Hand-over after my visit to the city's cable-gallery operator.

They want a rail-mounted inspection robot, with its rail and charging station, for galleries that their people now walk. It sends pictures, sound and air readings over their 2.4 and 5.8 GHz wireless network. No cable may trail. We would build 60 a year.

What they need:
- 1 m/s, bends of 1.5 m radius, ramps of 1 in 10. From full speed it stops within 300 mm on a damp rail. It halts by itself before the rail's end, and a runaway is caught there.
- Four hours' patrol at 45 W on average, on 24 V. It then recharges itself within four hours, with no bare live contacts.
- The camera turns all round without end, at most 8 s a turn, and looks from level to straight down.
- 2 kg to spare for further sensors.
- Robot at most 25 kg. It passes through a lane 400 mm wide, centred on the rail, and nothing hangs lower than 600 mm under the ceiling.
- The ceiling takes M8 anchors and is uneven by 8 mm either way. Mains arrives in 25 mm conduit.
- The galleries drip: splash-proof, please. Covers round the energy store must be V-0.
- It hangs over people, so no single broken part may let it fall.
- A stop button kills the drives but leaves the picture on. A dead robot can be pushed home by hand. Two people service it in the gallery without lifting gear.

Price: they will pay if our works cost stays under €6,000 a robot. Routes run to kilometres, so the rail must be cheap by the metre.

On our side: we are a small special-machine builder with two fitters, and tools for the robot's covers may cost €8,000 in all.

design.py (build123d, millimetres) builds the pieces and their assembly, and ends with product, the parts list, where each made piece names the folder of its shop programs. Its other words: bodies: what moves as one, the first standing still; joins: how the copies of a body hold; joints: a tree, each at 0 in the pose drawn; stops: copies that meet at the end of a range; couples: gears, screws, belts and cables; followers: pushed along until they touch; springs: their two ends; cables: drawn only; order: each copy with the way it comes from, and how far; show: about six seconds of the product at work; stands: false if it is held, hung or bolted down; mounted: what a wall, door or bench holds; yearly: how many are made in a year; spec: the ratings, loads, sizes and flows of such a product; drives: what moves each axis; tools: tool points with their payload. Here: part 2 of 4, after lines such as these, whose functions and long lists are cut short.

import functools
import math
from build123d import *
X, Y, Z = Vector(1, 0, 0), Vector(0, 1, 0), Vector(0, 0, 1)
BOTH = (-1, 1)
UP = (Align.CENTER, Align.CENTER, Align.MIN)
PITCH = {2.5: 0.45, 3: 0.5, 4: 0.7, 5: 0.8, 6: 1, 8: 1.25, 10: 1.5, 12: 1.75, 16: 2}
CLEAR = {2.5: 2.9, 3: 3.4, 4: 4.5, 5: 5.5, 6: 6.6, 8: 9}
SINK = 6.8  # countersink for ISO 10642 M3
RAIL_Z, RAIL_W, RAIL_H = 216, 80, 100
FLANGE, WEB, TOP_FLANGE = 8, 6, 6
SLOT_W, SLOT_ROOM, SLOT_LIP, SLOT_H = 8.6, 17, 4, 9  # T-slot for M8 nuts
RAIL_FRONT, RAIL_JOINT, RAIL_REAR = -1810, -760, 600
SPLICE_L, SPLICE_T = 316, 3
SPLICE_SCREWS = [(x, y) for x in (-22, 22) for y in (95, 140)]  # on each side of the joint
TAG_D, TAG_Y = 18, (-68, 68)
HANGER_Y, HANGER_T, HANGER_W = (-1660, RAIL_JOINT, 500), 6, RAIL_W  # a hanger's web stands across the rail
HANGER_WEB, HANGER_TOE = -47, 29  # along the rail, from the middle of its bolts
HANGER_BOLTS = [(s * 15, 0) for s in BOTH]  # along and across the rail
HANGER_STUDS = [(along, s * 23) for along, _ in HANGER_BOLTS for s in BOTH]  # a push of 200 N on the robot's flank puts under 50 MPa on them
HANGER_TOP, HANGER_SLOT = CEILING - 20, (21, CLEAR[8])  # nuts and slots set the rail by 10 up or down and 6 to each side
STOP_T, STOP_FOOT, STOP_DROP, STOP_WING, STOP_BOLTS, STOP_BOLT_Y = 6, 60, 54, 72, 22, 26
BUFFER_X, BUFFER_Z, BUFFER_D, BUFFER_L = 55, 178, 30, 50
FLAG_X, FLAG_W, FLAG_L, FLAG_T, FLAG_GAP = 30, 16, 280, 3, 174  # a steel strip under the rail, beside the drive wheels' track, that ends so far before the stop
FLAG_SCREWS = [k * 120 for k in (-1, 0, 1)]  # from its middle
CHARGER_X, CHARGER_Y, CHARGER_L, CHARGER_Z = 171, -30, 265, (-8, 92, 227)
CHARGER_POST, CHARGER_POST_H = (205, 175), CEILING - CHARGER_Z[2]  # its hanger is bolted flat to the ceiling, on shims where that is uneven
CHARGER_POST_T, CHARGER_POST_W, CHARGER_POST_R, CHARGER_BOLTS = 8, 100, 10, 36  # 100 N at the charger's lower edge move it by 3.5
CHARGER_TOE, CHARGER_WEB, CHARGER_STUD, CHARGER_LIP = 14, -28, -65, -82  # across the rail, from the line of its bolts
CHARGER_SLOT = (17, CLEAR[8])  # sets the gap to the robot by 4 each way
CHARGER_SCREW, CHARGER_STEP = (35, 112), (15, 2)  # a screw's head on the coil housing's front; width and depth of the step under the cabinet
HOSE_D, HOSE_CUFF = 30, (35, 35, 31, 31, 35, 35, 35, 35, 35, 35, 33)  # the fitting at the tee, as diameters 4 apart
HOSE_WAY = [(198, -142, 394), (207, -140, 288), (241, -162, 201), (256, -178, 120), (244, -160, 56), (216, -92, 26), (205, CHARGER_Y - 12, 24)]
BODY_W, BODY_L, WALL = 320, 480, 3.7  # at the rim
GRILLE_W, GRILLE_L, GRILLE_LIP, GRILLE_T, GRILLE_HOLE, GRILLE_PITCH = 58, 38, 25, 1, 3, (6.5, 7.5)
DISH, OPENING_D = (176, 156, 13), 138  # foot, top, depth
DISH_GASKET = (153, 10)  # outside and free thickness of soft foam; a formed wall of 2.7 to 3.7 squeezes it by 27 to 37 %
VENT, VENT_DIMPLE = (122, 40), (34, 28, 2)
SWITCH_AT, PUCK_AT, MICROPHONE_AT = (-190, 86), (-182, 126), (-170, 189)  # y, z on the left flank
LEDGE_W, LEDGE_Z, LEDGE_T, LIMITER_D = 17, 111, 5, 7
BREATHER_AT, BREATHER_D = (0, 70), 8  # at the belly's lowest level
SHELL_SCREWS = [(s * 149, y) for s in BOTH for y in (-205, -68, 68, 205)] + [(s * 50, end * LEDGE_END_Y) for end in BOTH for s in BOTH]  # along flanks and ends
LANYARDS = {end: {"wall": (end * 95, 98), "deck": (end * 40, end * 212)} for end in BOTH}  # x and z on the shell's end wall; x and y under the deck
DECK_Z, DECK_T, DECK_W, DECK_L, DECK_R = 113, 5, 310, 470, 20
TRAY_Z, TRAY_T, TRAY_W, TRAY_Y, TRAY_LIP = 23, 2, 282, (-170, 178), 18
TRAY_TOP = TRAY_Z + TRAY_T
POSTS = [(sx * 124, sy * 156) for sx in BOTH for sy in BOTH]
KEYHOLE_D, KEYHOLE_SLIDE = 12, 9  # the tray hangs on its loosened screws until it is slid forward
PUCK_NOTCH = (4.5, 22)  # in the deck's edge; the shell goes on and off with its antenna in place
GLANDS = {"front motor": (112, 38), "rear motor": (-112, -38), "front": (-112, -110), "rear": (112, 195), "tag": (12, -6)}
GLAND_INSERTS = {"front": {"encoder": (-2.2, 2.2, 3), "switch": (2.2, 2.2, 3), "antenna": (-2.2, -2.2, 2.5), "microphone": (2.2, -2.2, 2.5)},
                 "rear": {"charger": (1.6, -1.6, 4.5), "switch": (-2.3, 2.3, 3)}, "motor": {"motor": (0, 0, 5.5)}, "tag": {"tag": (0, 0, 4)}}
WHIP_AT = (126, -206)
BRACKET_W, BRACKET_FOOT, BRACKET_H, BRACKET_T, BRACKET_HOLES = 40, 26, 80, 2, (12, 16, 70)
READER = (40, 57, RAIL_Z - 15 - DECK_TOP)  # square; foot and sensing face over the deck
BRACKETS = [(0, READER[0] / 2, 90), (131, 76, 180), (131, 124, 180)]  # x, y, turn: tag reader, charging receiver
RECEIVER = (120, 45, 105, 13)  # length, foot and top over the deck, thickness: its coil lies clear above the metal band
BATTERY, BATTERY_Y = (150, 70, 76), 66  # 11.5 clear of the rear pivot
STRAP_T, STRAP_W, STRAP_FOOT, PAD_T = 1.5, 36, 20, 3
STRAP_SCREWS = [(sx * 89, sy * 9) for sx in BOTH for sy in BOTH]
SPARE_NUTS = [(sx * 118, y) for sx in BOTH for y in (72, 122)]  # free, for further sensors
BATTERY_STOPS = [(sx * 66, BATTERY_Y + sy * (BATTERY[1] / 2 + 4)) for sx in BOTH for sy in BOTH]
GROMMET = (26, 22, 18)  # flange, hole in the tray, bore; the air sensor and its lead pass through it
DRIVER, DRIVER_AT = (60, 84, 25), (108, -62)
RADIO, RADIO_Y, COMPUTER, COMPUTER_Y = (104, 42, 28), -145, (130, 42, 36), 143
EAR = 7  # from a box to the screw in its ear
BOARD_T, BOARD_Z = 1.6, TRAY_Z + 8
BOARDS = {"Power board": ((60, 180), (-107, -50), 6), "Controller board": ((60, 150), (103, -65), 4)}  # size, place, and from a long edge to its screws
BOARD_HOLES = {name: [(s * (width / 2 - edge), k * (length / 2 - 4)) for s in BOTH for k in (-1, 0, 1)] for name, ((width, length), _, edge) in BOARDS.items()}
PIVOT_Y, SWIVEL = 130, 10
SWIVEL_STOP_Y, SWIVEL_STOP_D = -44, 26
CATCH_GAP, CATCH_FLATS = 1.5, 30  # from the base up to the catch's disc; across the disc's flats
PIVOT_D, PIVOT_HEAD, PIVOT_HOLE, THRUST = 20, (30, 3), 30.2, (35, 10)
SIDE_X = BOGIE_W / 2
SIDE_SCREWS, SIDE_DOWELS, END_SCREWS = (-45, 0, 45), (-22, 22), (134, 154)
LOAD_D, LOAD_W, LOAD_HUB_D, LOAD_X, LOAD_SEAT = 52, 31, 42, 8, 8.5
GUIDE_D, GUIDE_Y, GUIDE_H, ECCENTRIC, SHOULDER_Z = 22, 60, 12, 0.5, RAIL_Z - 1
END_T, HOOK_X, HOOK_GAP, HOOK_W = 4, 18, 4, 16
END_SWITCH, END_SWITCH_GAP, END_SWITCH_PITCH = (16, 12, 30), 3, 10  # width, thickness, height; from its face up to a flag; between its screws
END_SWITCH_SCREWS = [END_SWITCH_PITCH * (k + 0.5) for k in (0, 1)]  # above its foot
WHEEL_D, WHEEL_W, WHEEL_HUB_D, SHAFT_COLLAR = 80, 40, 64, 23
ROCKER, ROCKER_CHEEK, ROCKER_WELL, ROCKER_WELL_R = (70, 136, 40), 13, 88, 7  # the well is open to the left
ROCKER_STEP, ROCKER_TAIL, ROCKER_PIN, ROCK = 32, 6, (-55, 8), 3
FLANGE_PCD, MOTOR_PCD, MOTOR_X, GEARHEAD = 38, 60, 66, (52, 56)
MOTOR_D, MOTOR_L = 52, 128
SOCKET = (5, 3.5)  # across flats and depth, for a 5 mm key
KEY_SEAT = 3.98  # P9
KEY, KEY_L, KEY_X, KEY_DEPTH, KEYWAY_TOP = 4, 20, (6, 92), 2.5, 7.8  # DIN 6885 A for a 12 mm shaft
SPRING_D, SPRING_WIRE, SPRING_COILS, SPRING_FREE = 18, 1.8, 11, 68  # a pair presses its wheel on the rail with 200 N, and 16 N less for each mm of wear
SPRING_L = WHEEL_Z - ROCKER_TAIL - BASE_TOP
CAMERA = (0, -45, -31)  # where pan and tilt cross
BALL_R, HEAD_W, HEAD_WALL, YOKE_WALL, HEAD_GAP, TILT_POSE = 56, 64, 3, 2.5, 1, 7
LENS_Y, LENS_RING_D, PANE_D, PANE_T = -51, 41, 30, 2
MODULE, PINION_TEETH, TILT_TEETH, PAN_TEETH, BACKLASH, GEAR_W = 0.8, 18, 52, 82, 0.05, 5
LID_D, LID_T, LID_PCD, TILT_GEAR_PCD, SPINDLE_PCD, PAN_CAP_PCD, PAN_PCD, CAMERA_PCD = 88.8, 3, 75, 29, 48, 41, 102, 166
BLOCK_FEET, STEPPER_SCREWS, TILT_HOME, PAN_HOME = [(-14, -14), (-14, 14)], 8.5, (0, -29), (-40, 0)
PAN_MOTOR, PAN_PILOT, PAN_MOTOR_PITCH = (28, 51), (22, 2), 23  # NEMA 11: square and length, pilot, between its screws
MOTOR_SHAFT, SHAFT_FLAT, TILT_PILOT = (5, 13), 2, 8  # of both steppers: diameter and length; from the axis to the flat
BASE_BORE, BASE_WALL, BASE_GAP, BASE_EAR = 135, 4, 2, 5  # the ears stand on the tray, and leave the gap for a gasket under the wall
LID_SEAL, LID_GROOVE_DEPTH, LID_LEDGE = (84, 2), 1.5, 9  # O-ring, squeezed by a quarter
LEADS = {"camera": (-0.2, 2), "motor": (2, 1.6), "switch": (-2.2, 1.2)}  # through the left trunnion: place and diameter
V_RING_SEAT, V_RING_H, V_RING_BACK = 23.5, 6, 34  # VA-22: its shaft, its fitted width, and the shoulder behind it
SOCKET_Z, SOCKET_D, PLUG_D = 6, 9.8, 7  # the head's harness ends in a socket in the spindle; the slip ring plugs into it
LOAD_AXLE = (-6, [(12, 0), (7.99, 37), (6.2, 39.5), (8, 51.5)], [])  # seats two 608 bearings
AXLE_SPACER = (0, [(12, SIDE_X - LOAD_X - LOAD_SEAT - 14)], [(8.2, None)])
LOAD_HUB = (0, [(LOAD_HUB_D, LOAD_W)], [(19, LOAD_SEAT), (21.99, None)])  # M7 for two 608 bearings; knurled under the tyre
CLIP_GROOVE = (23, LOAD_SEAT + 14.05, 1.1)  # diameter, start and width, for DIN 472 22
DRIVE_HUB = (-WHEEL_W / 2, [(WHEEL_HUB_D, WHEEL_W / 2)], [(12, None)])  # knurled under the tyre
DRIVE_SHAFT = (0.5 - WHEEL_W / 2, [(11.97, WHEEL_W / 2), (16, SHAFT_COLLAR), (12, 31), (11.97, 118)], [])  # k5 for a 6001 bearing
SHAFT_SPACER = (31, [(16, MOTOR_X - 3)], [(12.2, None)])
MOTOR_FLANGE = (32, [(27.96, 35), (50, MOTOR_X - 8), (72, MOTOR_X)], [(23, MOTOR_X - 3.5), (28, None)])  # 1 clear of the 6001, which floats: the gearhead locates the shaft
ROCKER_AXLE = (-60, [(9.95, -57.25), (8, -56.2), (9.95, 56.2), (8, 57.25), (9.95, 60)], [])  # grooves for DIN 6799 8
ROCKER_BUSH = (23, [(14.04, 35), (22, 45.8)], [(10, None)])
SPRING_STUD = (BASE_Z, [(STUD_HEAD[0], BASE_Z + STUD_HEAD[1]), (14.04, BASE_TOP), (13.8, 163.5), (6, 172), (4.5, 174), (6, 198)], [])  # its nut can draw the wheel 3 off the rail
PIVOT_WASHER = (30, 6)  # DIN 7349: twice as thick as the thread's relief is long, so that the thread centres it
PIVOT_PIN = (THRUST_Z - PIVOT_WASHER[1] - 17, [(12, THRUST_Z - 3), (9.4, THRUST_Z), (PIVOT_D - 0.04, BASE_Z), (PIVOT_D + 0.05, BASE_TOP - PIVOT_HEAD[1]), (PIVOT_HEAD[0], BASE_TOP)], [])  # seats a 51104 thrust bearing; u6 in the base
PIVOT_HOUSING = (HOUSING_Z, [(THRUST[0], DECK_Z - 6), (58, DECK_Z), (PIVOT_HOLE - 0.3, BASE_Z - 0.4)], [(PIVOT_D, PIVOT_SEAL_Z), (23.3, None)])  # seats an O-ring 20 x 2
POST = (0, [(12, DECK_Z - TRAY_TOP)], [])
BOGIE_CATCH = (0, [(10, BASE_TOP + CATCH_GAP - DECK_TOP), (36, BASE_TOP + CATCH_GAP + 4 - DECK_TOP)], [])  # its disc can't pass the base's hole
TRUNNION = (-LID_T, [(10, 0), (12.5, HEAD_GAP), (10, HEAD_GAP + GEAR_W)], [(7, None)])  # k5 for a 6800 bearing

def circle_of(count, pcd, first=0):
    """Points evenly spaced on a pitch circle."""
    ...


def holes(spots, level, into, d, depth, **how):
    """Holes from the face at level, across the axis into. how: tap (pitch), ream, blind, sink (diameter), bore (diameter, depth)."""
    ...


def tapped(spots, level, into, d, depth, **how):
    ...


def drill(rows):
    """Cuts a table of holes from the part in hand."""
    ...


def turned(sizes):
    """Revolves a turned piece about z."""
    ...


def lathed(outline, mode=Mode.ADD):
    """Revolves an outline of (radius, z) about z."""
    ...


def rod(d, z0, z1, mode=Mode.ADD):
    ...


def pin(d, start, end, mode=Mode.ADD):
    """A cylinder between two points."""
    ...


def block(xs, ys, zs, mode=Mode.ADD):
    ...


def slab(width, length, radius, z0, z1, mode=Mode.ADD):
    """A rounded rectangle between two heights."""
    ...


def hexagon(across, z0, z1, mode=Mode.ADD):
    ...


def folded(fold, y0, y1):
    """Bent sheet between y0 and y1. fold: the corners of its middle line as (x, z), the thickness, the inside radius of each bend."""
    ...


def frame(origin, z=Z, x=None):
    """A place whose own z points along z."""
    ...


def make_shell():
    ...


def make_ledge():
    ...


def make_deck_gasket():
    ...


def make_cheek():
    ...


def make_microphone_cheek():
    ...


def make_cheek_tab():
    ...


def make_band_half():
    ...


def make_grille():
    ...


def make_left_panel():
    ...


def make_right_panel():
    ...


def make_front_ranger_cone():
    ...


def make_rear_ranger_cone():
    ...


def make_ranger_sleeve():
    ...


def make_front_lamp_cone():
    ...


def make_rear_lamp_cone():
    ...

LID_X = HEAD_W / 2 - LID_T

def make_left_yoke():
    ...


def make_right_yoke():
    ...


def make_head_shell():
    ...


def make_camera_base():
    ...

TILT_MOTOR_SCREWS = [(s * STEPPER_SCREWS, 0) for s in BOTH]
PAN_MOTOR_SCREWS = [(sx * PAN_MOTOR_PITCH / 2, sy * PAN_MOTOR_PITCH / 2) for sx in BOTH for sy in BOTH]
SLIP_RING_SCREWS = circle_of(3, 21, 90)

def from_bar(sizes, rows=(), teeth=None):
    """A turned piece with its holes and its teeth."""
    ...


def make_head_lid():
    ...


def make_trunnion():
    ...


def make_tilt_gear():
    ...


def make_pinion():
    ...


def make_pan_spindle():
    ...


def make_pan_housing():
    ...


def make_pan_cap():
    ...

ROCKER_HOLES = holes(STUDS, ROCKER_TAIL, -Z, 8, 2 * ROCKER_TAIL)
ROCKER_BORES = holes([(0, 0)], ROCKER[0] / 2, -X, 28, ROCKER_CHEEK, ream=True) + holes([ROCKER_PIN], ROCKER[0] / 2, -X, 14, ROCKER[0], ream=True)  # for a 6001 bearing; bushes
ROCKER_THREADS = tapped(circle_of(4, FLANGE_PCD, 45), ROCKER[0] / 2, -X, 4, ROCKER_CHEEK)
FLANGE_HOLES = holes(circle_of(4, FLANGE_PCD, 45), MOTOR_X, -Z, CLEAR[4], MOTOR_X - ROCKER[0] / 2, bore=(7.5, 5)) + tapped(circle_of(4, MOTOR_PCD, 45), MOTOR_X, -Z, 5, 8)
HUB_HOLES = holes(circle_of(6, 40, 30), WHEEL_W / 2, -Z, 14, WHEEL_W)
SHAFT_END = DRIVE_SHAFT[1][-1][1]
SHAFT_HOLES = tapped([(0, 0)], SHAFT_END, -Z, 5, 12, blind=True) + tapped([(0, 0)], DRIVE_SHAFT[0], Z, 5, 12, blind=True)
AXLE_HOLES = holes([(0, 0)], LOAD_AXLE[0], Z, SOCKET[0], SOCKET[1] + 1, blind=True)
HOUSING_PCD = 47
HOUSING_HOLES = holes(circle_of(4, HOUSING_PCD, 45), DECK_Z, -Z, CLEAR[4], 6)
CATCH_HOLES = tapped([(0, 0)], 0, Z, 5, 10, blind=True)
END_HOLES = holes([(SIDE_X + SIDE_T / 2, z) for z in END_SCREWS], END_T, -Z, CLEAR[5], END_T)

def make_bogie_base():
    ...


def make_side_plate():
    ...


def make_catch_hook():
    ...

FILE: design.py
def make_striker():
    with BuildPart() as part:
        with BuildSketch() as outline:
            low, top, inner, back, r = END_SCREWS[0] - 9, RAIL_Z - 8, BUFFER_X - BUFFER_D / 2, SIDE_X + HOOK_W, BUFFER_D / 2
            Polygon((inner, low), (back, low), (BUFFER_X + r, BUFFER_Z - r), (BUFFER_X + r, top), (inner, top), align=None)
            fillet(outline.vertices(), 3)
        extrude(amount=END_T)
        drill(END_HOLES)
    return part.part


def make_rocker():
    width, length, height = ROCKER
    with BuildPart() as part:
        Box(*ROCKER)
        with BuildSketch():
            with Locations((-ROCKER_CHEEK, 0)):
                RectangleRounded(width, ROCKER_WELL, ROCKER_WELL_R)
        extrude(amount=height, both=True, mode=Mode.SUBTRACT)
        for side in BOTH:
            block((-width, width), (side * ROCKER_STEP, side * length), (-height, -ROCKER_TAIL), Mode.SUBTRACT)
        block((-width, width), (ROCKER_STEP, length), (ROCKER_TAIL, height), Mode.SUBTRACT)
        drill(ROCKER_HOLES + ROCKER_BORES + ROCKER_THREADS)
    return part.part


def make_load_axle():
    with BuildPart() as part:
        turned(LOAD_AXLE)
        drill(AXLE_HOLES)
        hexagon(SOCKET[0], LOAD_AXLE[0], LOAD_AXLE[0] + SOCKET[1], Mode.SUBTRACT)
    return part.part


def make_axle_spacer():
    return from_bar(AXLE_SPACER)


def make_load_hub():
    d, start, width = CLIP_GROOVE
    with BuildPart() as part:
        turned(LOAD_HUB)
        rod(d, start, start + width, Mode.SUBTRACT)
    return part.part


def tyre(hub_d, d, z0, z1):
    with BuildPart() as part:
        rod(d, z0, z1)
        chamfer(part.edges().filter_by(GeomType.CIRCLE), 1)
        rod(hub_d, z0, z1, Mode.SUBTRACT)
    return part.part


def make_load_tyre():
    return tyre(LOAD_HUB_D, LOAD_D, 0.5, LOAD_W - 0.5)


def make_drive_tyre():
    return tyre(WHEEL_HUB_D, WHEEL_D, 0.5 - WHEEL_W / 2, WHEEL_W / 2 - 0.5)


def make_drive_hub():
    with BuildPart() as part:
        turned(DRIVE_HUB)
        drill(HUB_HOLES)
        block((0, KEYWAY_TOP), (-KEY / 2, KEY / 2), (-WHEEL_W / 2, WHEEL_W / 2), Mode.SUBTRACT)  # keyway, DIN 6885
    return part.part


def make_drive_shaft():
    with BuildPart() as part:
        turned(DRIVE_SHAFT)
        drill(SHAFT_HOLES)
        with BuildSketch(Plane.YZ.offset(6 - KEY_DEPTH)):  # keyways, DIN 6885
            with Locations(*[(0, z) for z in KEY_X]):
                SlotOverall(KEY_L, KEY_SEAT, rotation=90)
        extrude(amount=KEY, mode=Mode.SUBTRACT)
    return part.part


def make_shaft_spacer():
    return from_bar(SHAFT_SPACER)


def make_motor_flange():
    return from_bar(MOTOR_FLANGE, FLANGE_HOLES)


def make_rocker_axle():
    return from_bar(ROCKER_AXLE)


def make_rocker_bush():
    return from_bar(ROCKER_BUSH)


def make_spring_stud():
    return from_bar(SPRING_STUD)


def make_preload_spring():
    with BuildPart() as part:
        rod(SPRING_D, 0, SPRING_L)
        rod(SPRING_D - 2 * SPRING_WIRE, 0, SPRING_L, Mode.SUBTRACT)
    return part.part


def make_pivot_pin():
    return from_bar(PIVOT_PIN)


def make_pivot_housing():
    return from_bar(PIVOT_HOUSING, HOUSING_HOLES)


def make_bogie_catch():
    """Stands on the deck; it ends the swivel, and holds the deck up if the pivot fails."""
    stem, top = (end for _, end in BOGIE_CATCH[1])
    with BuildPart() as part:
        turned(BOGIE_CATCH)
        drill(CATCH_HOLES)
        for side in BOTH:  # flats for a spanner
            block((side * CATCH_FLATS / 2, side * 20), (-20, 20), (stem, top), Mode.SUBTRACT)
    return part.part


# ---------------------------------------------------------------- frame
def turn_about(spot, origin, degrees):
    """A spot of a piece that stands at origin, turned by degrees."""
    return tuple(Vector(*spot).rotate(Axis.Z, degrees) + Vector(*origin))[:2]


BRACKET_SCREWS = [[turn_about((BRACKET_HOLES[1], s * BRACKET_HOLES[0]), (x, y), turn) for s in BOTH] for x, y, turn in BRACKETS]
DRIVER_SCREWS = {end: [(-end * DRIVER_AT[0], -end * DRIVER_AT[1] + s * (DRIVER[1] / 2 + EAR)) for s in BOTH] for end in BOTH}
DECK_HOLES = (tapped([(x, y + end * PIVOT_Y) for end in BOTH for x, y in circle_of(4, HOUSING_PCD, 45)] + sum(BRACKET_SCREWS, []) + sum(DRIVER_SCREWS.values(), []), DECK_T, -Z, 4, DECK_T)
              + tapped([ends["deck"] for ends in LANYARDS.values()], DECK_T, -Z, 4, DECK_T)
              + holes([(0, end * (PIVOT_Y - SWIVEL_STOP_Y)) for end in BOTH], DECK_T, -Z, CLEAR[5], DECK_T) + tapped(GLANDS.values(), DECK_T, -Z, 16, DECK_T, tap=1.5))
CAMERA_SCREWS = [(x, y + CAMERA[1]) for x, y in circle_of(4, CAMERA_PCD, 45)]
BOX_SCREWS = {name: [(s * (size[0] / 2 + EAR), y) for s in BOTH] for name, size, y in (("Radio", RADIO, RADIO_Y), ("Computer", COMPUTER, COMPUTER_Y))}
CLINCH_NUTS = CAMERA_SCREWS + SPARE_NUTS + sum(BOX_SCREWS.values(), []) + [(x, y + BATTERY_Y) for x, y in STRAP_SCREWS]
BOARD_SCREWS = {name: [(at[0] + x, at[1] + y) for x, y in BOARD_HOLES[name]] for name, (_, at, _) in BOARDS.items()}
STANDOFFS = sum(BOARD_SCREWS.values(), []) + BATTERY_STOPS
TRAY_EDGE, STRAP_LEG, STRAP_TOP = (TRAY_W - TRAY_T) / 2, BATTERY[0] / 2 + 0.5 + STRAP_T / 2, BATTERY[2] + PAD_T - 1 + STRAP_T / 2
TRAY_FOLD = ([(-TRAY_EDGE, TRAY_LIP), (-TRAY_EDGE, TRAY_T / 2), (TRAY_EDGE, TRAY_T / 2), (TRAY_EDGE, TRAY_LIP)], TRAY_T, [TRAY_T] * 2)
STRAP_FOLD = ([(-STRAP_LEG - STRAP_FOOT, STRAP_T / 2), (-STRAP_LEG, STRAP_T / 2), (-STRAP_LEG, STRAP_TOP), (STRAP_LEG, STRAP_TOP),
               (STRAP_LEG, STRAP_T / 2), (STRAP_LEG + STRAP_FOOT, STRAP_T / 2)], STRAP_T, [STRAP_T] * 4)
BRACKET_FOLD = ([(BRACKET_FOOT, BRACKET_T / 2), (BRACKET_T / 2, BRACKET_T / 2), (BRACKET_T / 2, BRACKET_H)], BRACKET_T, [BRACKET_T])
POST_HOLES = tapped([(0, 0)], 0, Z, 6, 17, blind=True) + tapped([(0, 0)], DECK_Z - TRAY_TOP, -Z, 6, 17, blind=True)


def make_deck():
    with BuildPart() as part:
        slab(DECK_W, DECK_L, DECK_R, 0, DECK_T)
        with Locations((-DECK_W / 2, PUCK_AT[0])):
            Box(2 * PUCK_NOTCH[0], PUCK_NOTCH[1], DECK_T, align=UP, mode=Mode.SUBTRACT)
        drill(DECK_HOLES + holes(SHELL_SCREWS, DECK_T, -Z, 5, DECK_T) + holes(POSTS + [WHIP_AT], DECK_T, -Z, CLEAR[6], DECK_T)
              + holes([(0, end * PIVOT_Y) for end in BOTH], DECK_T, -Z, PIVOT_HOLE, DECK_T))
    return part.part


def make_camera_gasket():
    with BuildPart() as part:
        rod(DISH_GASKET[0], 0, DISH_GASKET[1])
        Hole(OPENING_D / 2)
    return part.part


def make_base_gasket():
    with BuildPart() as part:
        rod(BASE_BORE + 2 * BASE_WALL, 0, PAD_T)
        Hole(BASE_BORE / 2)
    return part.part


def make_battery_pad():
    with BuildPart() as part:
        slab(BATTERY[0] - 20, STRAP_W - 4, 3, 0, PAD_T)
    return part.part


def make_post():
    return from_bar(POST, POST_HOLES)


def round_corners(part, axis, group, radius):
    """Rounds the corners of a sheet's free ends."""
    ends = part.edges().filter_by(axis).filter_by(lambda e: e.length < 8.5).group_by(group[0])
    fillet([edge for k in group[1:] for edge in ends[k]], radius)


def make_tray():
    with BuildPart() as part:
        folded(TRAY_FOLD, *TRAY_Y)
        round_corners(part, Axis.X, (Axis.Z, -1), 4)
        for spots, d in (([CAMERA[:2]], BASE_BORE), ([VENT], GROMMET[1]), (CLINCH_NUTS, 5.4), (STANDOFFS, 4.2)):
            drill(holes(spots, TRAY_T, -Z, d, TRAY_T))
        with BuildSketch():
            with Locations(*[(x, y + KEYHOLE_SLIDE) for x, y in POSTS]):
                Circle(KEYHOLE_D / 2)
                with Locations((0, -KEYHOLE_SLIDE / 2)):
                    SlotCenterToCenter(KEYHOLE_SLIDE, CLEAR[6], rotation=90)
        extrude(amount=TRAY_T, mode=Mode.SUBTRACT)
    return part.part


def make_battery_strap():
    with BuildPart() as part:
        folded(STRAP_FOLD, -STRAP_W / 2, STRAP_W / 2)
        round_corners(part, Axis.Z, (Axis.X, 0, -1), 3)
        drill(holes(STRAP_SCREWS, STRAP_T, -Z, 5, STRAP_T))
    return part.part


def make_bracket():
    across, along, high = BRACKET_HOLES
    with BuildPart() as part:
        folded(BRACKET_FOLD, -BRACKET_W / 2, BRACKET_W / 2)
        round_corners(part, Axis.X, (Axis.Z, -1), 4)
        round_corners(part, Axis.Z, (Axis.X, -1), 4)
        drill(holes([(along, s * across) for s in BOTH], BRACKET_T, -Z, 5, BRACKET_T) + holes([(s * across, high) for s in BOTH], 0, X, 5, BRACKET_T))
    return part.part


def bare_board(name):
    with BuildPart() as part:
        slab(*BOARDS[name][0], 2, 0, BOARD_T)
        drill(holes(BOARD_HOLES[name], BOARD_T, -Z, 3.2, BOARD_T))
    return part.part


def make_power_board():
    return bare_board("Power board")


def make_controller_board():
    return bare_board("Controller board")


# ---------------------------------------------------------------- rail; a length's own origin lies at the joint, on the underside
SLOT_Z = RAIL_H - SLOT_LIP - SLOT_H
RAIL_HALF = [(RAIL_W / 2, 0), (RAIL_W / 2, FLANGE), (WEB / 2 + 2, FLANGE), (WEB / 2, FLANGE + 2), (WEB / 2, SLOT_Z - 8), (SLOT_ROOM / 2 + 4, SLOT_Z - 3),
             (SLOT_ROOM / 2 + 4, RAIL_H - TOP_FLANGE), (RAIL_W / 2, RAIL_H - TOP_FLANGE), (RAIL_W / 2, RAIL_H), (SLOT_W / 2, RAIL_H),
             (SLOT_W / 2, RAIL_H - SLOT_LIP), (SLOT_ROOM / 2, RAIL_H - SLOT_LIP), (SLOT_ROOM / 2, SLOT_Z)]
RAIL_SECTION = RAIL_HALF + [(-u, v) for u, v in reversed(RAIL_HALF)]
RAIL_LENGTHS = {-1: RAIL_JOINT - RAIL_FRONT, 1: RAIL_REAR - RAIL_JOINT}
STOP_IN = STOP_FOOT + 4  # from the rail's end to the stop's face
SPLICE_HOLES = holes([(x, s * y) for x, y in SPLICE_SCREWS for s in BOTH], 0, Z, CLEAR[3], SPLICE_T, sink=SINK)
STOP_FOLD = ([(STOP_FOOT, -STOP_T / 2), (STOP_T / 2, -STOP_T / 2), (STOP_T / 2, -STOP_DROP)], STOP_T, [STOP_T])
STOP_HOLES = tapped([(s * BUFFER_X, BUFFER_Z - RAIL_Z) for s in BOTH], 0, X, 6, STOP_T)
FLAG_IN = STOP_IN + FLAG_GAP + FLAG_L / 2  # from the rail's end to the flag's middle
FLAG_HOLES = holes([(0, y) for y in FLAG_SCREWS], 0, Z, CLEAR[3], FLAG_T, sink=SINK)
HANGER_H = HANGER_TOP - RAIL_Z - RAIL_H
CHARGER_FEET, CHARGER_STUDS = ([(x, s * CHARGER_BOLTS) for s in BOTH] for x in (0, CHARGER_STUD))
CHARGER_FOOT_HOLES = holes(CHARGER_FEET, CHARGER_POST_T, -Z, CLEAR[8], CHARGER_POST_T)


def rail_holes(length):
    return (tapped(SPLICE_SCREWS, SPLICE_T, Z, 3, FLANGE - SPLICE_T) + tapped([(0, TAG_Y[1])], SPLICE_T, Z, 3, 6.5, blind=True)
            + tapped([(FLAG_X, length - FLAG_IN + y) for y in FLAG_SCREWS], 0, Z, 3, FLANGE)
            + holes([(s * STOP_BOLTS, length - STOP_IN + STOP_BOLT_Y) for s in BOTH], 0, Z, CLEAR[6], FLANGE))


def rail(length):
    with BuildPart() as part:
        with BuildSketch(Plane.XZ):
            Polygon(*RAIL_SECTION, align=None)
        extrude(amount=length, dir=Y)
        block((-RAIL_W, RAIL_W), (0, SPLICE_L / 2 + 0.2), (0, SPLICE_T), Mode.SUBTRACT)  # rebate for the splice plate
        drill(rail_holes(length))
    return part.part


def make_front_rail():
    return rail(RAIL_LENGTHS[-1])


def make_rear_rail():
    return rail(RAIL_LENGTHS[1])


def make_splice_plate():
    with BuildPart() as part:
        slab(RAIL_W - 0.4, SPLICE_L, 1, 0, SPLICE_T)
        drill(SPLICE_HOLES + holes([(0, y) for y in TAG_Y], 0, Z, TAG_D + 0.6, SPLICE_T))
    return part.part


def hanger_fold(toe, web, lip, height, t, radius):
    return [(toe, t / 2), (web, t / 2), (web, height - t / 2), (lip, height - t / 2)], t, [radius] * 2


HANGER_FOLD = hanger_fold(HANGER_TOE, HANGER_WEB, HANGER_TOE, HANGER_H, HANGER_T, HANGER_T)
CHARGER_FOLD = hanger_fold(CHARGER_TOE, CHARGER_WEB, CHARGER_LIP, CHARGER_POST_H, CHARGER_POST_T, CHARGER_POST_R)


def make_rail_hanger():
    """A C of sheet; its own x runs along the rail. A key reaches its bolts through the holes above them."""
    with BuildPart() as part:
        folded(HANGER_FOLD, -HANGER_W / 2, HANGER_W / 2)
        round_corners(part, Axis.Z, (Axis.X, -1), 4)
        drill(holes(HANGER_BOLTS, HANGER_H, -Z, CLEAR[8], HANGER_H))
        with BuildSketch(Plane.XY.offset(HANGER_H)):
            with Locations(*HANGER_STUDS):
                SlotOverall(*HANGER_SLOT, rotation=90)
        extrude(amount=-HANGER_T, mode=Mode.SUBTRACT)
    return part.part


def make_charger_hanger():
    """A Z of plate."""
    with BuildPart() as part:
        folded(CHARGER_FOLD, -CHARGER_POST_W / 2, CHARGER_POST_W / 2)
        round_corners(part, Axis.Z, (Axis.X, 0, -1), 4)
        drill(CHARGER_FOOT_HOLES)
        with BuildSketch(Plane.XY.offset(CHARGER_POST_H)):
            with Locations(*CHARGER_STUDS):
                SlotOverall(*CHARGER_SLOT)
        extrude(amount=-CHARGER_POST_T, mode=Mode.SUBTRACT)
    return part.part


def make_end_flag():
    with BuildPart() as part:
        slab(FLAG_W, FLAG_L, 3, 0, FLAG_T)
        drill(FLAG_HOLES)
    return part.part


def make_end_stop():
    wing, neck = STOP_WING, RAIL_W / 2 - 2
    with BuildPart() as part:
        folded(STOP_FOLD, -wing, wing)
        for side in BOTH:
            block((0, STOP_FOOT), (side * neck, side * wing), (-15, 0), Mode.SUBTRACT)  # the cheeks' fingers pass over the wings
        round_corners(part, Axis.Z, (Axis.X, -1), 4)
        round_corners(part, Axis.X, (Axis.Z, 0, 1), 2.5)
        drill(STOP_HOLES + holes([(STOP_BOLT_Y, s * STOP_BOLTS) for s in BOTH], 0, -Z, CLEAR[6], STOP_T))
    return part.part


HEADS = {"ISO4762": {3: (5.5, 3), 4: (7, 4), 5: (8.5, 5), 6: (10, 6), 8: (13, 8)}, "ISO7380": {3: (5.7, 1.65), 4: (7.6, 2.2), 6: (10.5, 3.3)}}
NUTS = {"ISO4032 M3": (3, 5.5, 2.4), "ISO4032 M4": (4, 7, 3.2), "ISO4032 M6": (6, 10, 5.2), "ISO4032 M8": (8, 13, 6.8), "ISO4035 M10x1": (10, 16, 5), "ISO4035 M8x1": (8, 13, 4), "ISO4035 M5x0.5": (5, 8, 2.7),
        "ISO7040 M6": (6, 10, 5.2, 7), "ISO7040 M8": (8, 13, 6.8, 9.2), "ISO7040 M12": (12, 18, 10.8, 14.4)}
BEARINGS = {"608": (8, 12.5, 22, 7), "6001": (12, 17.1, 28, 8), "6804": (20, 23.8, 32, 7), "6800": (10, 12.9, 19, 5)}
RANGER_STEM, LAMP_STEM = 50, 26
PUCK_STEM, MICROPHONE_STEM, COAX_PLUG, JACK_PLUG = 12, 11, (3, 5), (2.5, 8)  # a plug's pin: diameter and length


def screw(standard, d, length):
    r, tip = d / 2, 0.1 * d
    with BuildPart() as part:
        if standard == "ISO10642":
            top, head = 0, [(r, -0.62 * d), (1.12 * d, 0)]
        elif standard == "ISO4026":
            top, head = 0, [(r, 0)]
        else:
            across, top = HEADS[standard][d]
            crown = [(across / 2, 0.9 * top), (0.45 * across, top)] if standard == "ISO4762" else [(across / 2, 0.15 * top), (0.45 * across, 0.4 * top), (0.22 * across, top)]
            head = [(r, 0), (across / 2, 0), *crown]
        lathed([(0, -length), (r - tip, -length), (r, tip - length), *head, (0, top)])
        hexagon({"ISO4762": 0.8, "ISO4026": 0.5}.get(standard, 0.62) * d, top - 0.42 * d, top, Mode.SUBTRACT)
    return part.part


def nut(d, across, high, collar=None):
    with BuildPart() as part:
        hexagon(across, 0, high)
        if collar:
            rod(0.93 * across, high, collar)
        rod(d, 0, collar or high, Mode.SUBTRACT)
    return part.part


def stack(steps, bore=0):
    """Round steps, each (diameter, from, to), with a bore through all."""
    with BuildPart() as part:
        for step in steps:
            rod(*step)
        if bore:
            rod(bore, min(min(s[1:]) for s in steps), max(max(s[1:]) for s in steps), Mode.SUBTRACT)
    return part.part


def e_clip():
    with BuildPart() as part:
        add(stack([(16, 0, 1)], 8))
        block((0, 8), (-3.3, 3.3), (0, 1), Mode.SUBTRACT)
    return part.part


def circlip(outside, bore, thick):
    with BuildPart() as part:
        add(stack([(outside, 0, thick)], bore))
        block((0, outside), (-2.5, 2.5), (0, thick), Mode.SUBTRACT)
    return part.part


def o_ring(bore, cord):
    with BuildPart() as part:
        Torus((bore + cord) / 2, cord / 2)
    return part.part


def v_ring():
    """Its bore is 3 % under its seat, which it grips; its lip presses on the face opposite."""
    r, high = 0.97 * V_RING_SEAT / 2, V_RING_H
    with BuildPart() as part:
        lathed([(r, 0), (r + 3, 0), (r + 4, 3.5), (r + 1.4, 3.5), (r + 4, high - 0.6), (r + 3.5, high + 0.2), (r, 4)])
    return part.part


def eccentric_bush():
    """A guide roller's inner part; a spanner turns it about its screw, and so sets the roller to the rail."""
    with BuildPart() as part:
        rod(9, 0, GUIDE_H)
        hexagon(10, GUIDE_H - 2.5, GUIDE_H)
        drill(holes([(0, ECCENTRIC)], GUIDE_H, -Z, 5.1, GUIDE_H))
    return part.part


def lead_seal():
    with BuildPart() as part:
        add(stack([(9, -LID_T - 1.5, -LID_T), (TRUNNION[2][0][0], -LID_T, HEAD_GAP + GEAR_W)]))
        for y, d in LEADS.values():
            drill(holes([(y, 0)], HEAD_GAP + GEAR_W, -Z, d, 12))
    return part.part


def socketed(steps, plug):
    """Round steps with a socket in their lower end."""
    with BuildPart() as part:
        add(stack(steps))
        drill(holes([(0, 0)], steps[0][1], Z, plug[0], plug[1]))
    return part.part


def harness_socket():
    with BuildPart() as part:
        rod(SOCKET_D, 0, 10)
        add(slip_ring_rotor().moved(Pos(0, 0, 38)), mode=Mode.SUBTRACT)
    return part.part


def slip_ring_rotor():
    """Its plug has a flat, by which the socket turns it."""
    with BuildPart() as part:
        add(stack([(PLUG_D, -33, -28), (6, -28, -9)]))
        block((PLUG_D / 2 - 0.8, PLUG_D), (-PLUG_D, PLUG_D), (-33, -28), Mode.SUBTRACT)
    return part.part


def lanyard_eye():
    with BuildPart() as part:
        rod(8, 0, 1)
        block((0, 6), (-2, 2), (0, 1))
        block((6, 12), (-2, 2), (0, 3))
        Hole(2.15)
    return part.part


def rail_tag():
    with BuildPart() as part:
        rod(TAG_D, 0.2, SPLICE_T)
        drill(holes([(0, 0)], 0.2, Z, CLEAR[3], SPLICE_T, sink=SINK))
    return part.part


def gland_insert(cables):
    with BuildPart() as part:
        rod(11, 0, 9)
        for x, y, d in cables.values():
            drill(holes([(x, y)], 9, -Z, d, 9))
    return part.part


def key():
    with BuildPart() as part:
        with BuildSketch():
            SlotOverall(KEY_L, KEY)
        extrude(amount=KEY)
    return part.part

def gearmotor():
    """Right-angle gearhead, brushless motor and brake in one; the output lies along x."""
    thick, square = GEARHEAD
    mid = MOTOR_X + thick / 2
    with BuildPart() as part:
        with BuildSketch(Plane.YZ.offset(MOTOR_X)):
            RectangleRounded(square, square, 5)
        extrude(amount=thick)
        pin(27.95, (MOTOR_X - 3, 0, 0), (MOTOR_X, 0, 0))
        for d, y0, y1 in ((MOTOR_D - 1, square / 2, 36), (MOTOR_D - 3, 36, 90), (MOTOR_D - 1, 90, 98), (MOTOR_D - 6, 98, MOTOR_L)):
            pin(d, (mid, y0, 0), (mid, y1, 0))
        pin(12, (mid, 60, 0), (mid, 60, MOTOR_D / 2 + 6))
        with Locations(frame((mid, MOTOR_L - 14, 0), Z.rotate(Axis.Y, -20))):  # a finger reaches it between rail and cheek
            rod(5, 0, 42)
            rod(10, 42, 54)
        drill(holes([(0, 0)], MOTOR_X - 3, X, 20.1, thick + 3) + holes(circle_of(4, MOTOR_PCD, 45), MOTOR_X, X, CLEAR[5], thick))
    return part.part


def gearmotor_output():
    with BuildPart() as part:
        add(stack([(20, MOTOR_X - 3, SHAFT_END + 0.5)], 12))
        block((0, KEYWAY_TOP), (-KEY / 2, KEY / 2), (MOTOR_X - 3, SHAFT_END + 0.5), Mode.SUBTRACT)
    return part.part


def tilt_stepper():
    with BuildPart() as part:
        add(stack([(24.4, -36, -20), (25, -20, 0), (TILT_PILOT, 0, 2.5)]))
        drill(tapped(TILT_MOTOR_SCREWS, 0, -Z, 3, 5) + holes([(0, 0)], 2.5, -Z, MOTOR_SHAFT[0] + 0.06, 10.6))
    return part.part


def pan_stepper():
    square, length = PAN_MOTOR
    with BuildPart() as part:
        block((-square / 2, square / 2), (-square / 2, square / 2), (-length, 0))
        chamfer(part.edges().filter_by(Axis.Z), 1.5)
        rod(PAN_PILOT[0], 0, PAN_PILOT[1])
        drill(tapped(PAN_MOTOR_SCREWS, 0, -Z, 2.5, 3.5) + holes([(0, 0)], PAN_PILOT[1], -Z, MOTOR_SHAFT[0] + 0.06, PAN_PILOT[1] + length - 4.9))
    return part.part


def stepper_shaft(inside):
    d, length = MOTOR_SHAFT
    with BuildPart() as part:
        rod(d, -inside, length)
        block((SHAFT_FLAT, d), (-d, d), (3.5, length), Mode.SUBTRACT)
    return part.part


def end_switch():
    """Its sensing face is on top; it is screwed to a catch hook."""
    width, thick, high = END_SWITCH
    with BuildPart() as part:
        slab(width, thick, 1, 0, high)
        drill(holes([(0, z) for z in END_SWITCH_SCREWS], thick / 2, -Y, CLEAR[3], thick, bore=(6, END_T)))
    return part.part


def zoom_block():
    with BuildPart() as part:
        block((-18, 18), (-26, 13), (-19, 19))
        pin(24, (0, -26, 0), (0, -39, 0))
        pin(20, (0, -39, 0), (0, -38, 0), Mode.SUBTRACT)
        pin(12, (0, -38, 0), (0, -38.8, 0))
        for spot in BLOCK_FEET:
            pin(7, (18, *spot), (LID_X, *spot))
        drill(tapped(BLOCK_FEET, LID_X, -X, 3, 7))
    return part.part


def slip_ring():
    with BuildPart() as part:
        add(stack([(12.5, -24, 0), (30, 0, 2), (12.5, 2, 5)]))
        drill(holes(SLIP_RING_SCREWS, 2, -Z, CLEAR[3], 2) + holes([(0, 0)], -24, Z, 6.06, 15.1))
    return part.part


def cuboid(*sizes):
    with BuildPart() as part:
        Box(*sizes, align=UP)
    return part.part


def eared_box(size, along_x, fins=0):
    """A unit in a case with two screw ears."""
    width, length, high = size
    reach = (width if along_x else length) / 2 + EAR
    with BuildPart() as part:
        slab(width, length, 3, 0, high)
        slab(*((2 * reach + 12, 16) if along_x else (16, 2 * reach + 12)), 3, 0, 2)
        for k in range(fins):
            x = (k - (fins - 1) / 2) * 8
            block((x - 2, x + 2), (-length, length), (high - 5, high), Mode.SUBTRACT)
        drill(holes([(s * reach, 0) if along_x else (0, s * reach) for s in BOTH], 2, -Z, 5, 2))
    return part.part


def battery():
    with BuildPart() as part:
        slab(*BATTERY[:2], 5, 0, BATTERY[2])
    return part.part


def receiver():
    """A potted unit that is screwed to its brackets from behind; its coil looks along -x, at the charger."""
    width, low, high, thick = RECEIVER
    with BuildPart() as part:
        with BuildSketch(Plane.YZ):
            with Locations((0, (high + low) / 2)):
                RectangleRounded(width, high - low, 4)
        extrude(amount=-thick)
        drill(tapped(RECEIVER_SCREWS, 0, -X, 4, 8))
    return part.part


def tag_reader():
    """A potted reader that is screwed to its bracket from the side; its coil lies under the round face on top, and looks up at the tags."""
    square, low, high = READER
    with BuildPart() as part:
        with BuildSketch(Plane.XY.offset(low)):
            with Locations((-square / 2, 0)):
                RectangleRounded(square, square, 3)
        extrude(amount=high - low - 1)
        with Locations((-square / 2, 0)):
            rod(square - 4, high - 1, high)
        drill(tapped(READER_SCREWS, 0, -X, 4, 8))
    return part.part


def ranger_collar():
    with BuildPart() as part:
        add(stack([(57, 0, 10)], 32))
        fillet(part.edges().group_by(Axis.Z)[-1].sort_by(SortBy.RADIUS)[-1], 1.5)
        with PolarLocations(31, 12, 15):
            rod(9, 0, 10, Mode.SUBTRACT)
    return part.part


def lamp_lens():
    with BuildPart() as part:
        rod(19, 3, 5.5)
        with PolarLocations(6.5, 6):
            rod(6, 3, 6.3)
        rod(5, 3, 6.3)
    return part.part


def lamp():
    with BuildPart() as part:
        lathed([(0, -LAMP_STEM), (5, -LAMP_STEM), (5, 0), (13, 0), (13, 3.5), (11.5, 5), (9.6, 5), (9.6, 3), (0, 3)])
    return part.part


def stop_button():
    with BuildPart() as part:
        lathed([(0, -34), (10, -34), (10, -14), (11, -14), (11, 0), (14, 0), (14, 6), (10, 8), (10, 15), (15, 17), (15, 23), (12, 26), (6, 27), (0, 27)])
    return part.part


def speaker():
    with BuildPart() as part:
        slab(GRILLE_W - 4, GRILLE_L - 4, 3, -10, 0)
        slab(GRILLE_W - 14, GRILLE_L - 14, 8, -2, 0, Mode.SUBTRACT)
    return part.part


def t_nut():
    with BuildPart() as part:
        Box(16, 20, 6, align=UP)
        Hole(4)
    return part.part


def charger():
    """The cabinet with its lid, and the coil housing on top."""
    low, seam, top = CHARGER_Z
    with BuildPart() as part:
        block((0, 56), (0, CHARGER_L), (low, seam - 1))
        block((1, 47), (1, CHARGER_L - 1), (seam - 1, seam))
        block((0, 48), (0, CHARGER_L), (seam, top))
        block((47, 57), (1, CHARGER_L - 1), (low + 1, seam + 40))
        block((57, 74), (0, CHARGER_L), (low, seam + 41))
        pin(38, (HOSE_WAY[-1][0] - CHARGER_X, 0, HOSE_WAY[-1][2]), (HOSE_WAY[-1][0] - CHARGER_X, -12, HOSE_WAY[-1][2]))
        pin(8, (CHARGER_SCREW[0], 0, CHARGER_SCREW[1]), (CHARGER_SCREW[0], -2, CHARGER_SCREW[1]))
        block((0, CHARGER_STEP[0]), (0, CHARGER_L), (low, low + CHARGER_STEP[1]), Mode.SUBTRACT)
        drill(tapped(CHARGER_SCREWS, top, -Z, 8, 16))
    return part.part


CHARGER_SCREWS = [(CHARGER_POST[0] - CHARGER_X + x, CHARGER_POST[1] - CHARGER_Y + y) for x, y in CHARGER_FEET]


def hose():
    """Corrugated conduit from the ceiling's tee to the charger."""
    way = Edge.make_spline([Vector(p) for p in HOSE_WAY], tangents=[-Z, Y])
    count = 2 * round(way.length / 8)
    ring = lambda k, count, d: Wire.make_circle(d / 2, Plane(way @ (k / count), x_dir=(way % (k / count)).cross(X), z_dir=way % (k / count)))
    with BuildPart() as part:
        add(Solid.make_loft([ring(k, count, HOSE_CUFF[k] if k < len(HOSE_CUFF) else HOSE_D - 2.5 * (k % 2)) for k in range(count + 1)], ruled=True))
    return part.part


def conduit_tee():
    with BuildPart() as part:
        pin(32, (-38, 0, 34), (38, 0, 34))
        rod(31, 0, 34)
        pin(25, (-38, 0, 34), (38, 0, 34), Mode.SUBTRACT)
    return part.part


# ---------------------------------------------------------------- parts list
PIECES, MODELS = {}, {}
YELLOW, BLUE, BLACK, SILVER = "#e3b81c paint", "#24429a paint", "#121212 paint", "#a9abad paint"
ALUMINIUM, SHEET, STAINLESS, NYLON = "aluminium 6061-T6", "aluminium 5052-H32", "stainless steel 303", "PA12"
COVER = "ABS V0"  # flame retardant: it encloses the lithium pack


def made(model, material, finish, **more):
    folder = model.__name__.removeprefix("make_")
    name = folder.replace("_", " ").capitalize()
    PIECES[name], MODELS[name] = {"folder": folder, "material": material, "finish": finish, **more}, model


def bought(name, what, model, *sizes, **more):
    PIECES[name], MODELS[name] = {"bought": what, **more}, functools.partial(model, *sizes)


def thread(male, d, pitch, start, end):
    point = lambda p: list(p) if isinstance(p, tuple) else [0, 0, p]
    return {"male": male, "d": d, "pitch": pitch, "from": point(start), "to": point(end)}


for model in (make_shell, make_cheek, make_microphone_cheek):
    made(model, COVER, YELLOW)
for model in (make_ledge, make_cheek_tab):
    made(model, COVER, "white plastic")
for model in (make_rear_ranger_cone, make_rear_lamp_cone):
    made(model, NYLON, YELLOW)
for model in (make_front_ranger_cone, make_front_lamp_cone):
    made(model, NYLON, BLUE)
for model in (make_left_yoke, make_right_yoke, make_head_shell):
    made(model, NYLON, BLACK)
made(make_camera_base, "PA12 V0", BLACK)  # flame retardant, rated at 2 mm: it closes the belly's opening
for model in (make_left_panel, make_right_panel):
    made(model, COVER, SILVER)
for model in (make_side_plate, make_bogie_base, make_motor_flange, make_load_hub, make_drive_hub, make_axle_spacer, make_post, make_pan_housing, make_pan_cap, make_trunnion):
    made(model, ALUMINIUM, "aluminium")
for model in (make_deck, make_tray, make_battery_strap, make_bracket):
    made(model, SHEET, "aluminium")
for model in (make_load_axle, make_drive_shaft, make_shaft_spacer, make_rocker_axle, make_pivot_pin, make_bogie_catch):
    made(model, STAINLESS, "stainless steel")
for model in (make_grille, make_catch_hook, make_striker):
    made(model, "stainless steel 304", "stainless steel")
for model in (make_rail_hanger, make_charger_hanger, make_end_stop, make_end_flag):
    made(model, "mild steel S235", "zinc steel")
for model in (make_front_rail, make_rear_rail):
    made(model, "aluminium 6063-T6", "#93928c aluminium")
for model in (make_load_tyre, make_drive_tyre):
    made(model, "TPU", "black rubber")
for model in (make_deck_gasket, make_camera_gasket, make_base_gasket, make_battery_pad):
    made(model, "foam", "black rubber")
for model in (make_power_board, make_controller_board):
    made(model, "FR4", "green plastic")
made(make_splice_plate, SHEET, "#93928c aluminium")
made(make_band_half, SHEET, BLUE)
made(make_head_lid, SHEET, "black aluminium")
made(make_rocker, ALUMINIUM, "black aluminium")
made(make_ranger_sleeve, NYLON, "white plastic")
made(make_spring_stud, STAINLESS, "stainless steel", threads=[thread(True, 6, 1, SPRING_STUD[1][-2][1], SPRING_STUD[1][-1][1])])
made(make_pan_spindle, ALUMINIUM, "dark grey aluminium")
made(make_tilt_gear, "acetal (POM)", "white plastic")
made(make_pinion, "brass C360", "brass")
made(make_rocker_bush, "phosphor bronze", "tin")
made(make_pivot_housing, "phosphor bronze", "bronze")
made(make_preload_spring, "stainless steel 304", "stainless steel")

# Screws and plain nuts go on with medium thread lock, which also seals the tapped holes of the deck; those in or beside ABS have a nylon patch instead.
for title, standard, sizes in (("Cap screw", "ISO4762", [(3, 6), (3, 10), (3, 12), (3, 20), (4, 6), (4, 8), (4, 10), (4, 12), (4, 35), (5, 12), (5, 20), (5, 60), (6, 20), (6, 25), (8, 16), (8, 20)]),
                               ("Button screw", "ISO7380", [(3, 6), (3, 10), (6, 16)]), ("Countersunk screw", "ISO10642", [(2.5, 6), (3, 6), (3, 8), (3, 10)]), ("Set screw", "ISO4026", [(3, 3)])):
    for d, length in sizes:
        bought(f"{title} M{d}x{length}", f"{standard} M{d}x{length}", screw, standard, d, length, finish="stainless steel")
for what, sizes in NUTS.items():
    standard, size = what.split()
    bought({"ISO4032": "Nut ", "ISO4035": "Thin nut ", "ISO7040": "Lock nut "}[standard] + size, what, nut, *sizes, finish="stainless steel")
for d, pitch, across, high in ((16, 1, 20, 3), (22, 1, 26, 4), (30, 1.5, 36, 6)):
    bought(f"Panel nut M{d}", f"panel nut M{d}x{pitch}", nut, d, across, high, finish="black plastic", material="PA6", grams=3, threads=[thread(False, d, pitch, 0, high)])
bought("Washer M8", "ISO7089 M8", stack, [(16, 0, 1.6)], 8.4, finish="stainless steel")
bought("Washer M12", "DIN 7349 M12 thick washer", stack, [(PIVOT_WASHER[0], 0, PIVOT_WASHER[1])], 13, finish="stainless steel", material="stainless steel 304")
for d, bore, outside in ((4, 4.3, 9), (6, 6.4, 14)):
    bought(f"Bonded washer M{d}", f"bonded sealing washer M{d}, {bore} x {outside} x 1, with EPDM lip", stack, [(outside, 0, 1)], bore, finish="stainless steel", material="stainless steel 304")
bought("Hanger stud", "ROD M8x70", stack, [(8, -70, 0)], finish="stainless steel")
# The ball bearings are of the sealed kind, 2RS.
for name, number in (("Wheel bearing", "608"), ("Shaft bearing", "6001"), ("Pan bearing", "6804"), ("Tilt bearing", "6800")):
    bore, shoulder, outside, width = BEARINGS[number]
    bought(f"{name} inner", f"BEARING {number}", stack, [(shoulder, 0, width)], bore)
    bought(f"{name} outer", f"BEARING {number}", stack, [(outside, 0, width)], shoulder + 0.6)
bought("Shaft washer", "DIN 9021 M5 wide washer", stack, [(15, 0, 1.2)], 5.3, finish="stainless steel", material="stainless steel 304")
bought("Dowel", "ISO2338 5x20", stack, [(5, 0, 20)])
bought("E-clip", "DIN6799 8", e_clip)
bought("Circlip", "internal circlip DIN 472 22 x 1", circlip, CLIP_GROOVE[0], 18, 1, finish="stainless steel", material="stainless steel 420", flexible=True)
bought("Spindle circlip", "external circlip DIN 471 20 x 1.2", circlip, 23, 19, 1.2, finish="stainless steel", material="stainless steel 420", flexible=True)  # at its mean width
bought("Gasket limiter", "spacer ring 4.3 x 7 x 2", stack, [(LIMITER_D, 0, DECK_Z - LEDGE_Z)], 4.3, finish="stainless steel", material="stainless steel 303")
bought("Key", "parallel key DIN 6885 A 4x4x20", key, finish="steel", material="steel C45")
bought("Insert M3", "INSERT M3x4", stack, [(4, -4, 0)], 3)
bought("Insert M4", "INSERT M4x5", stack, [(5, -5, 0)], 4)
bought("Clinch nut", "CLINCH M4", stack, [(5.4, -0.9, 0), (7.9, 0, 2)], 4)
bought("Standoff", "STANDOFF M3x8", stack, [(4.2, 0, 8)], 3)
bought("Lead seal", "slit sealing plug 7 mm for three leads", lead_seal, finish="black rubber", material="silicone")
bought("Head vent", "membrane vent plug 7 mm, IP67", stack, [(6.95, 0, HEAD_GAP + GEAR_W), (9, HEAD_GAP + GEAR_W, HEAD_GAP + GEAR_W + 2)], finish="black plastic", material="PA6", grams=0.5)
bought("Desiccant", "silica gel sachet 3 g", cuboid, 30, 24, 6, finish="white plastic", material="PET", grams=3)
bought("Lid seal", "ORING {}x{}".format(*LID_SEAL), o_ring, *LID_SEAL, finish="black rubber", material="rubber EPDM")
bought("Pivot seal", f"ORING {PIVOT_D}x2", o_ring, PIVOT_D, 2, finish="black rubber", material="rubber NBR")
bought("V-ring", "V-ring VA-22", v_ring, finish="black rubber", material="rubber NBR")
bought("Grommet", "rubber grommet 18 for a 22 hole in 2 mm sheet", stack, [(GROMMET[0], -1.5, 0), (GROMMET[1], 0, TRAY_T), (GROMMET[0], TRAY_T, TRAY_T + 1.5)], GROMMET[2],
       finish="black rubber", material="rubber EPDM")
bought("Breather", "breather and drain plug 8 mm, IP66", stack, [(BREATHER_D, -WALL, 0), (12, 0, 2)], finish="black plastic", material="PA6", grams=1)
bought("Lanyard eye", "eye tag M4 for a 1.5 mm wire lanyard", lanyard_eye, finish="stainless steel", material="stainless steel 304")
bought("Battery buffer", "rubber sleeve 4 x 8 x 6", stack, [(8, 0, 6)], 4, finish="black rubber", material="rubber EPDM")
for bore, outside in ((8, 18), (10, 18), (16, 24), (22, 32), (30, 42)):
    bought(f"Sealing washer M{bore}", f"rubber washer {bore} x {outside} x 1", stack, [(outside, 0, 1)], bore, finish="black rubber", material="rubber EPDM")
bought("Magnet", "MAGNET 4x2", stack, [(4, 0, 2)])
bought("Gland", "GLAND M16", stack, [(16, -8, 0), (21, 0, 3.5), (15.2, 3.5, 5.5), (21.2, 5.5, 20), (17, 20, 25)], 10.2, finish="black plastic")
for name, cables in GLAND_INSERTS.items():
    bought(f"{name.capitalize()} gland insert", "slit sealing insert for an M16 gland, for " + " + ".join(str(d) for *_, d in cables.values()), gland_insert, cables, finish="black rubber", material="rubber EPDM")
bought("T-nut", "T-slot nut M8", t_nut, finish="zinc steel", material="mild steel S235", threads=[thread(False, 8, 1.25, 0, 6)])
THRUST_BEARING, ROLLER = "thrust ball bearing 51104, 20 x 35 x 10", "polyurethane-covered ball bearing 22 x 8, sealed, on an eccentric bush for M5"
bought("Thrust bearing lower", THRUST_BEARING, stack, [(THRUST[0], 0, 6)], PIVOT_D, finish="steel", material="bearing steel 100Cr6", grams=22)
bought("Thrust bearing upper", THRUST_BEARING, stack, [(THRUST[0], 6, THRUST[1])], PIVOT_D + 1, finish="steel", material="bearing steel 100Cr6", grams=15)
bought("Guide roller inner", ROLLER, eccentric_bush, finish="steel", material="stainless steel 420", grams=4)
bought("Guide roller outer", ROLLER, stack, [(GUIDE_D, 1, FLANGE + 1)], 9.1, finish="black rubber", material="TPU", grams=6)
GEARMOTOR = "brushless motor 24 V 60 W 3000 rpm with right-angle gearhead 12:1, 2 N m at its output, with Hall encoder and spring brake 0.3 N m with latching hand release"
bought("Gearmotor", GEARMOTOR, gearmotor, finish="black paint", material="aluminium A380", grams=1350)
bought("Gearmotor output", GEARMOTOR, gearmotor_output, finish="steel", material="steel C45", grams=120)
# Pan: 60 degrees a second are 46 rpm at the motor. At 0.56 A it pulls out at 0.075 N m, which are 0.33 at the yoke; V-ring, bearings and slip ring drag with 0.06.
# Tilt: 0.1 N m at the gearbox are 0.26 at the head; V-ring, bearings, leads and the head's unbalance take 0.07.
PAN_STEPPER = "hybrid stepper motor NEMA 11, 28 x 51, bipolar 0.67 A 9.2 ohm, 0.12 N m, with sealed shaft 5 x 13"
TILT_STEPPER = "geared stepper motor 25 mm 2 W, bipolar 0.3 A 11 ohm, gearbox 30:1 with sealed output shaft 5 x 13, 0.1 N m"
bought("Pan stepper", PAN_STEPPER, pan_stepper, finish="black paint", material="steel DC01", grams=190,
       threads=[thread(False, 2.5, PITCH[2.5], (*spot, 0), (*spot, -3.5)) for spot in PAN_MOTOR_SCREWS])
bought("Pan stepper shaft", PAN_STEPPER, stepper_shaft, PAN_MOTOR[1] - 5, finish="steel", material="stainless steel 420", grams=9)
bought("Tilt stepper", TILT_STEPPER, tilt_stepper, finish="zinc steel", material="steel DC01", grams=70, threads=[thread(False, 3, PITCH[3], (*spot, 0), (*spot, -5)) for spot in TILT_MOTOR_SCREWS])
bought("Tilt stepper shaft", TILT_STEPPER, stepper_shaft, 8, finish="steel", material="stainless steel 420", grams=3)
SLIP_RING = "capsule slip ring 12.5 mm, 12 ways, 2 A, Ethernet, with a plug on its rotor"
bought("Slip ring", SLIP_RING, slip_ring, finish="black plastic", material="PC", grams=14)
bought("Slip ring rotor", SLIP_RING, slip_ring_rotor, finish="black plastic", material="PC", grams=4)
bought("Harness socket", "round 12-pole socket 9.8 mm, keyed", harness_socket, finish="black plastic", material="PA6", grams=1)
bought("Zoom camera", "IP zoom block camera 2 MP, 4x, 12 V 3 W", zoom_block, finish="black plastic", material="PC", grams=110,
       threads=[thread(False, 3, 0.5, (LID_X, *spot), (LID_X - 7, *spot)) for spot in BLOCK_FEET])
bought("Camera window", "coated glass window 30 x 2", stack, [(PANE_D, 0, PANE_T)], finish="clear", material="glass")
bought("Tilt home switch", "flat Hall home switch 5 V", cuboid, 9, 6, 3, finish="black plastic", material="PBT-GF30", grams=0.4)
bought("Pan home switch", "Hall home switch M5x0.5, 5 V", stack, [(5, 0, 20)], finish="steel", material="stainless steel 303", grams=4, threads=[thread(True, 5, 0.5, 0, 20)])
bought("Encoder ring", "magnetic encoder ring 40 x 28, 1024 pulses", stack, [(40, 0, 4)], 28, finish="dark grey plastic", material="PA6", grams=10)
bought("Encoder", "magnetic encoder head M8x1, A/B, 5 V", stack, [(8, 0, 24)], finish="steel", material="stainless steel 303", grams=12, threads=[thread(True, 8, 1, 0, 24)])
# An end switch comes under its flag 246 before the buffers, and stays under it. It senses steel at 6.5 for sure and aluminium at 4.5 at most; the flag is 3 away, the rail 6.
# From 1 m/s, with 50 ms of delay, 23 kg stop in 145 on a damp rail (friction 0.3), and in 185 at 0.25 with 2 mm of wear.
# Unbraked, their 11.5 J squeeze the two buffers by 24, with 1.2 kN; the switch is then still 10 from its flag's far end.
bought("End switch", "inductive proximity switch 16 x 12 x 30, range 8 mm, 12 V, NPN normally closed, IP67", end_switch, finish="black plastic", material="PBT-GF30", grams=20)
READER_SCREWS = [(s * BRACKET_HOLES[0], BRACKET_HOLES[2]) for s in BOTH]
RECEIVER_Y = (BRACKETS[1][1] + BRACKETS[2][1]) / 2
RECEIVER_SCREWS = [(RECEIVER_Y - y + u, v) for _, y, _ in BRACKETS[1:] for u, v in READER_SCREWS]
unit_threads = lambda spots: [thread(False, 4, 0.7, (0, *spot), (-8, *spot)) for spot in spots]
bought("Tag reader", "RFID tag reader 40 x 40, sensing face on top, range 30 mm, RS-485, 12 V 1 W", tag_reader, finish="dark grey plastic", material="PBT-GF30", grams=80,
       threads=unit_threads(READER_SCREWS))
bought("Charging receiver", "inductive charging receiver 29.4 V 4 A", receiver, finish="black plastic", material="PBT-GF30", grams=330,
       threads=unit_threads(RECEIVER_SCREWS))
bought("Battery", "lithium-ion battery pack 24 V 10 Ah, 15 A, with protection board and thermistor", battery, finish="#2a5aa8 plastic", material="ABS V0", grams=2200)
bought("Motor driver", "brushless motor driver 24 V 8 A, CAN, with low-side brake output, enable input and two limit inputs", eared_box, DRIVER, False, 6, finish="black aluminium", material="aluminium 6063-T6", grams=200)
bought("Radio", "dual-band radio with four-port Ethernet switch, 5 V 5 W", eared_box, RADIO, True, finish="dark grey plastic", material="ABS", grams=180)
bought("Computer", "fanless computer with CAN, audio and Ethernet, 12 V 8 W", eared_box, COMPUTER, True, 14, finish="black aluminium", material="aluminium 6063-T6", grams=380)
bought("Whip antenna", "bulkhead whip antenna 2.4 and 5.8 GHz", stack, [(6, -12, 0), (12, 0, 22), (8, 22, 90)], finish="black plastic", material="TPE", grams=18, threads=[thread(True, 6, 1, 0, -12)])
bought("Puck antenna", "puck antenna 2.4 and 5.8 GHz with MMCX socket", socketed, [(8, -PUCK_STEM, 0), (28, 0, 5.5), (25, 5.5, 7)], COAX_PLUG, finish="black plastic", material="ASA", grams=18,
       threads=[thread(True, 8, 1, 0, -PUCK_STEM)])
bought("Antenna plug", "MMCX plug", stack, [(COAX_PLUG[0], -COAX_PLUG[1], 0), (4.5, 0, 6)], finish="brass", material="brass C360")
bought("Microphone", "panel microphone M10, IP65, with 2.5 mm jack socket", socketed, [(10, -MICROPHONE_STEM, 0), (16, 0, 9), (13, 9, 11)], JACK_PLUG, finish="black plastic", material="PC", grams=8,
       threads=[thread(True, 10, 1, 0, -MICROPHONE_STEM)])
bought("Microphone plug", "sealed jack plug 2.5 mm", stack, [(JACK_PLUG[0], -JACK_PLUG[1], 0), (6, 0, 8)], finish="black plastic", material="PVC", grams=1)
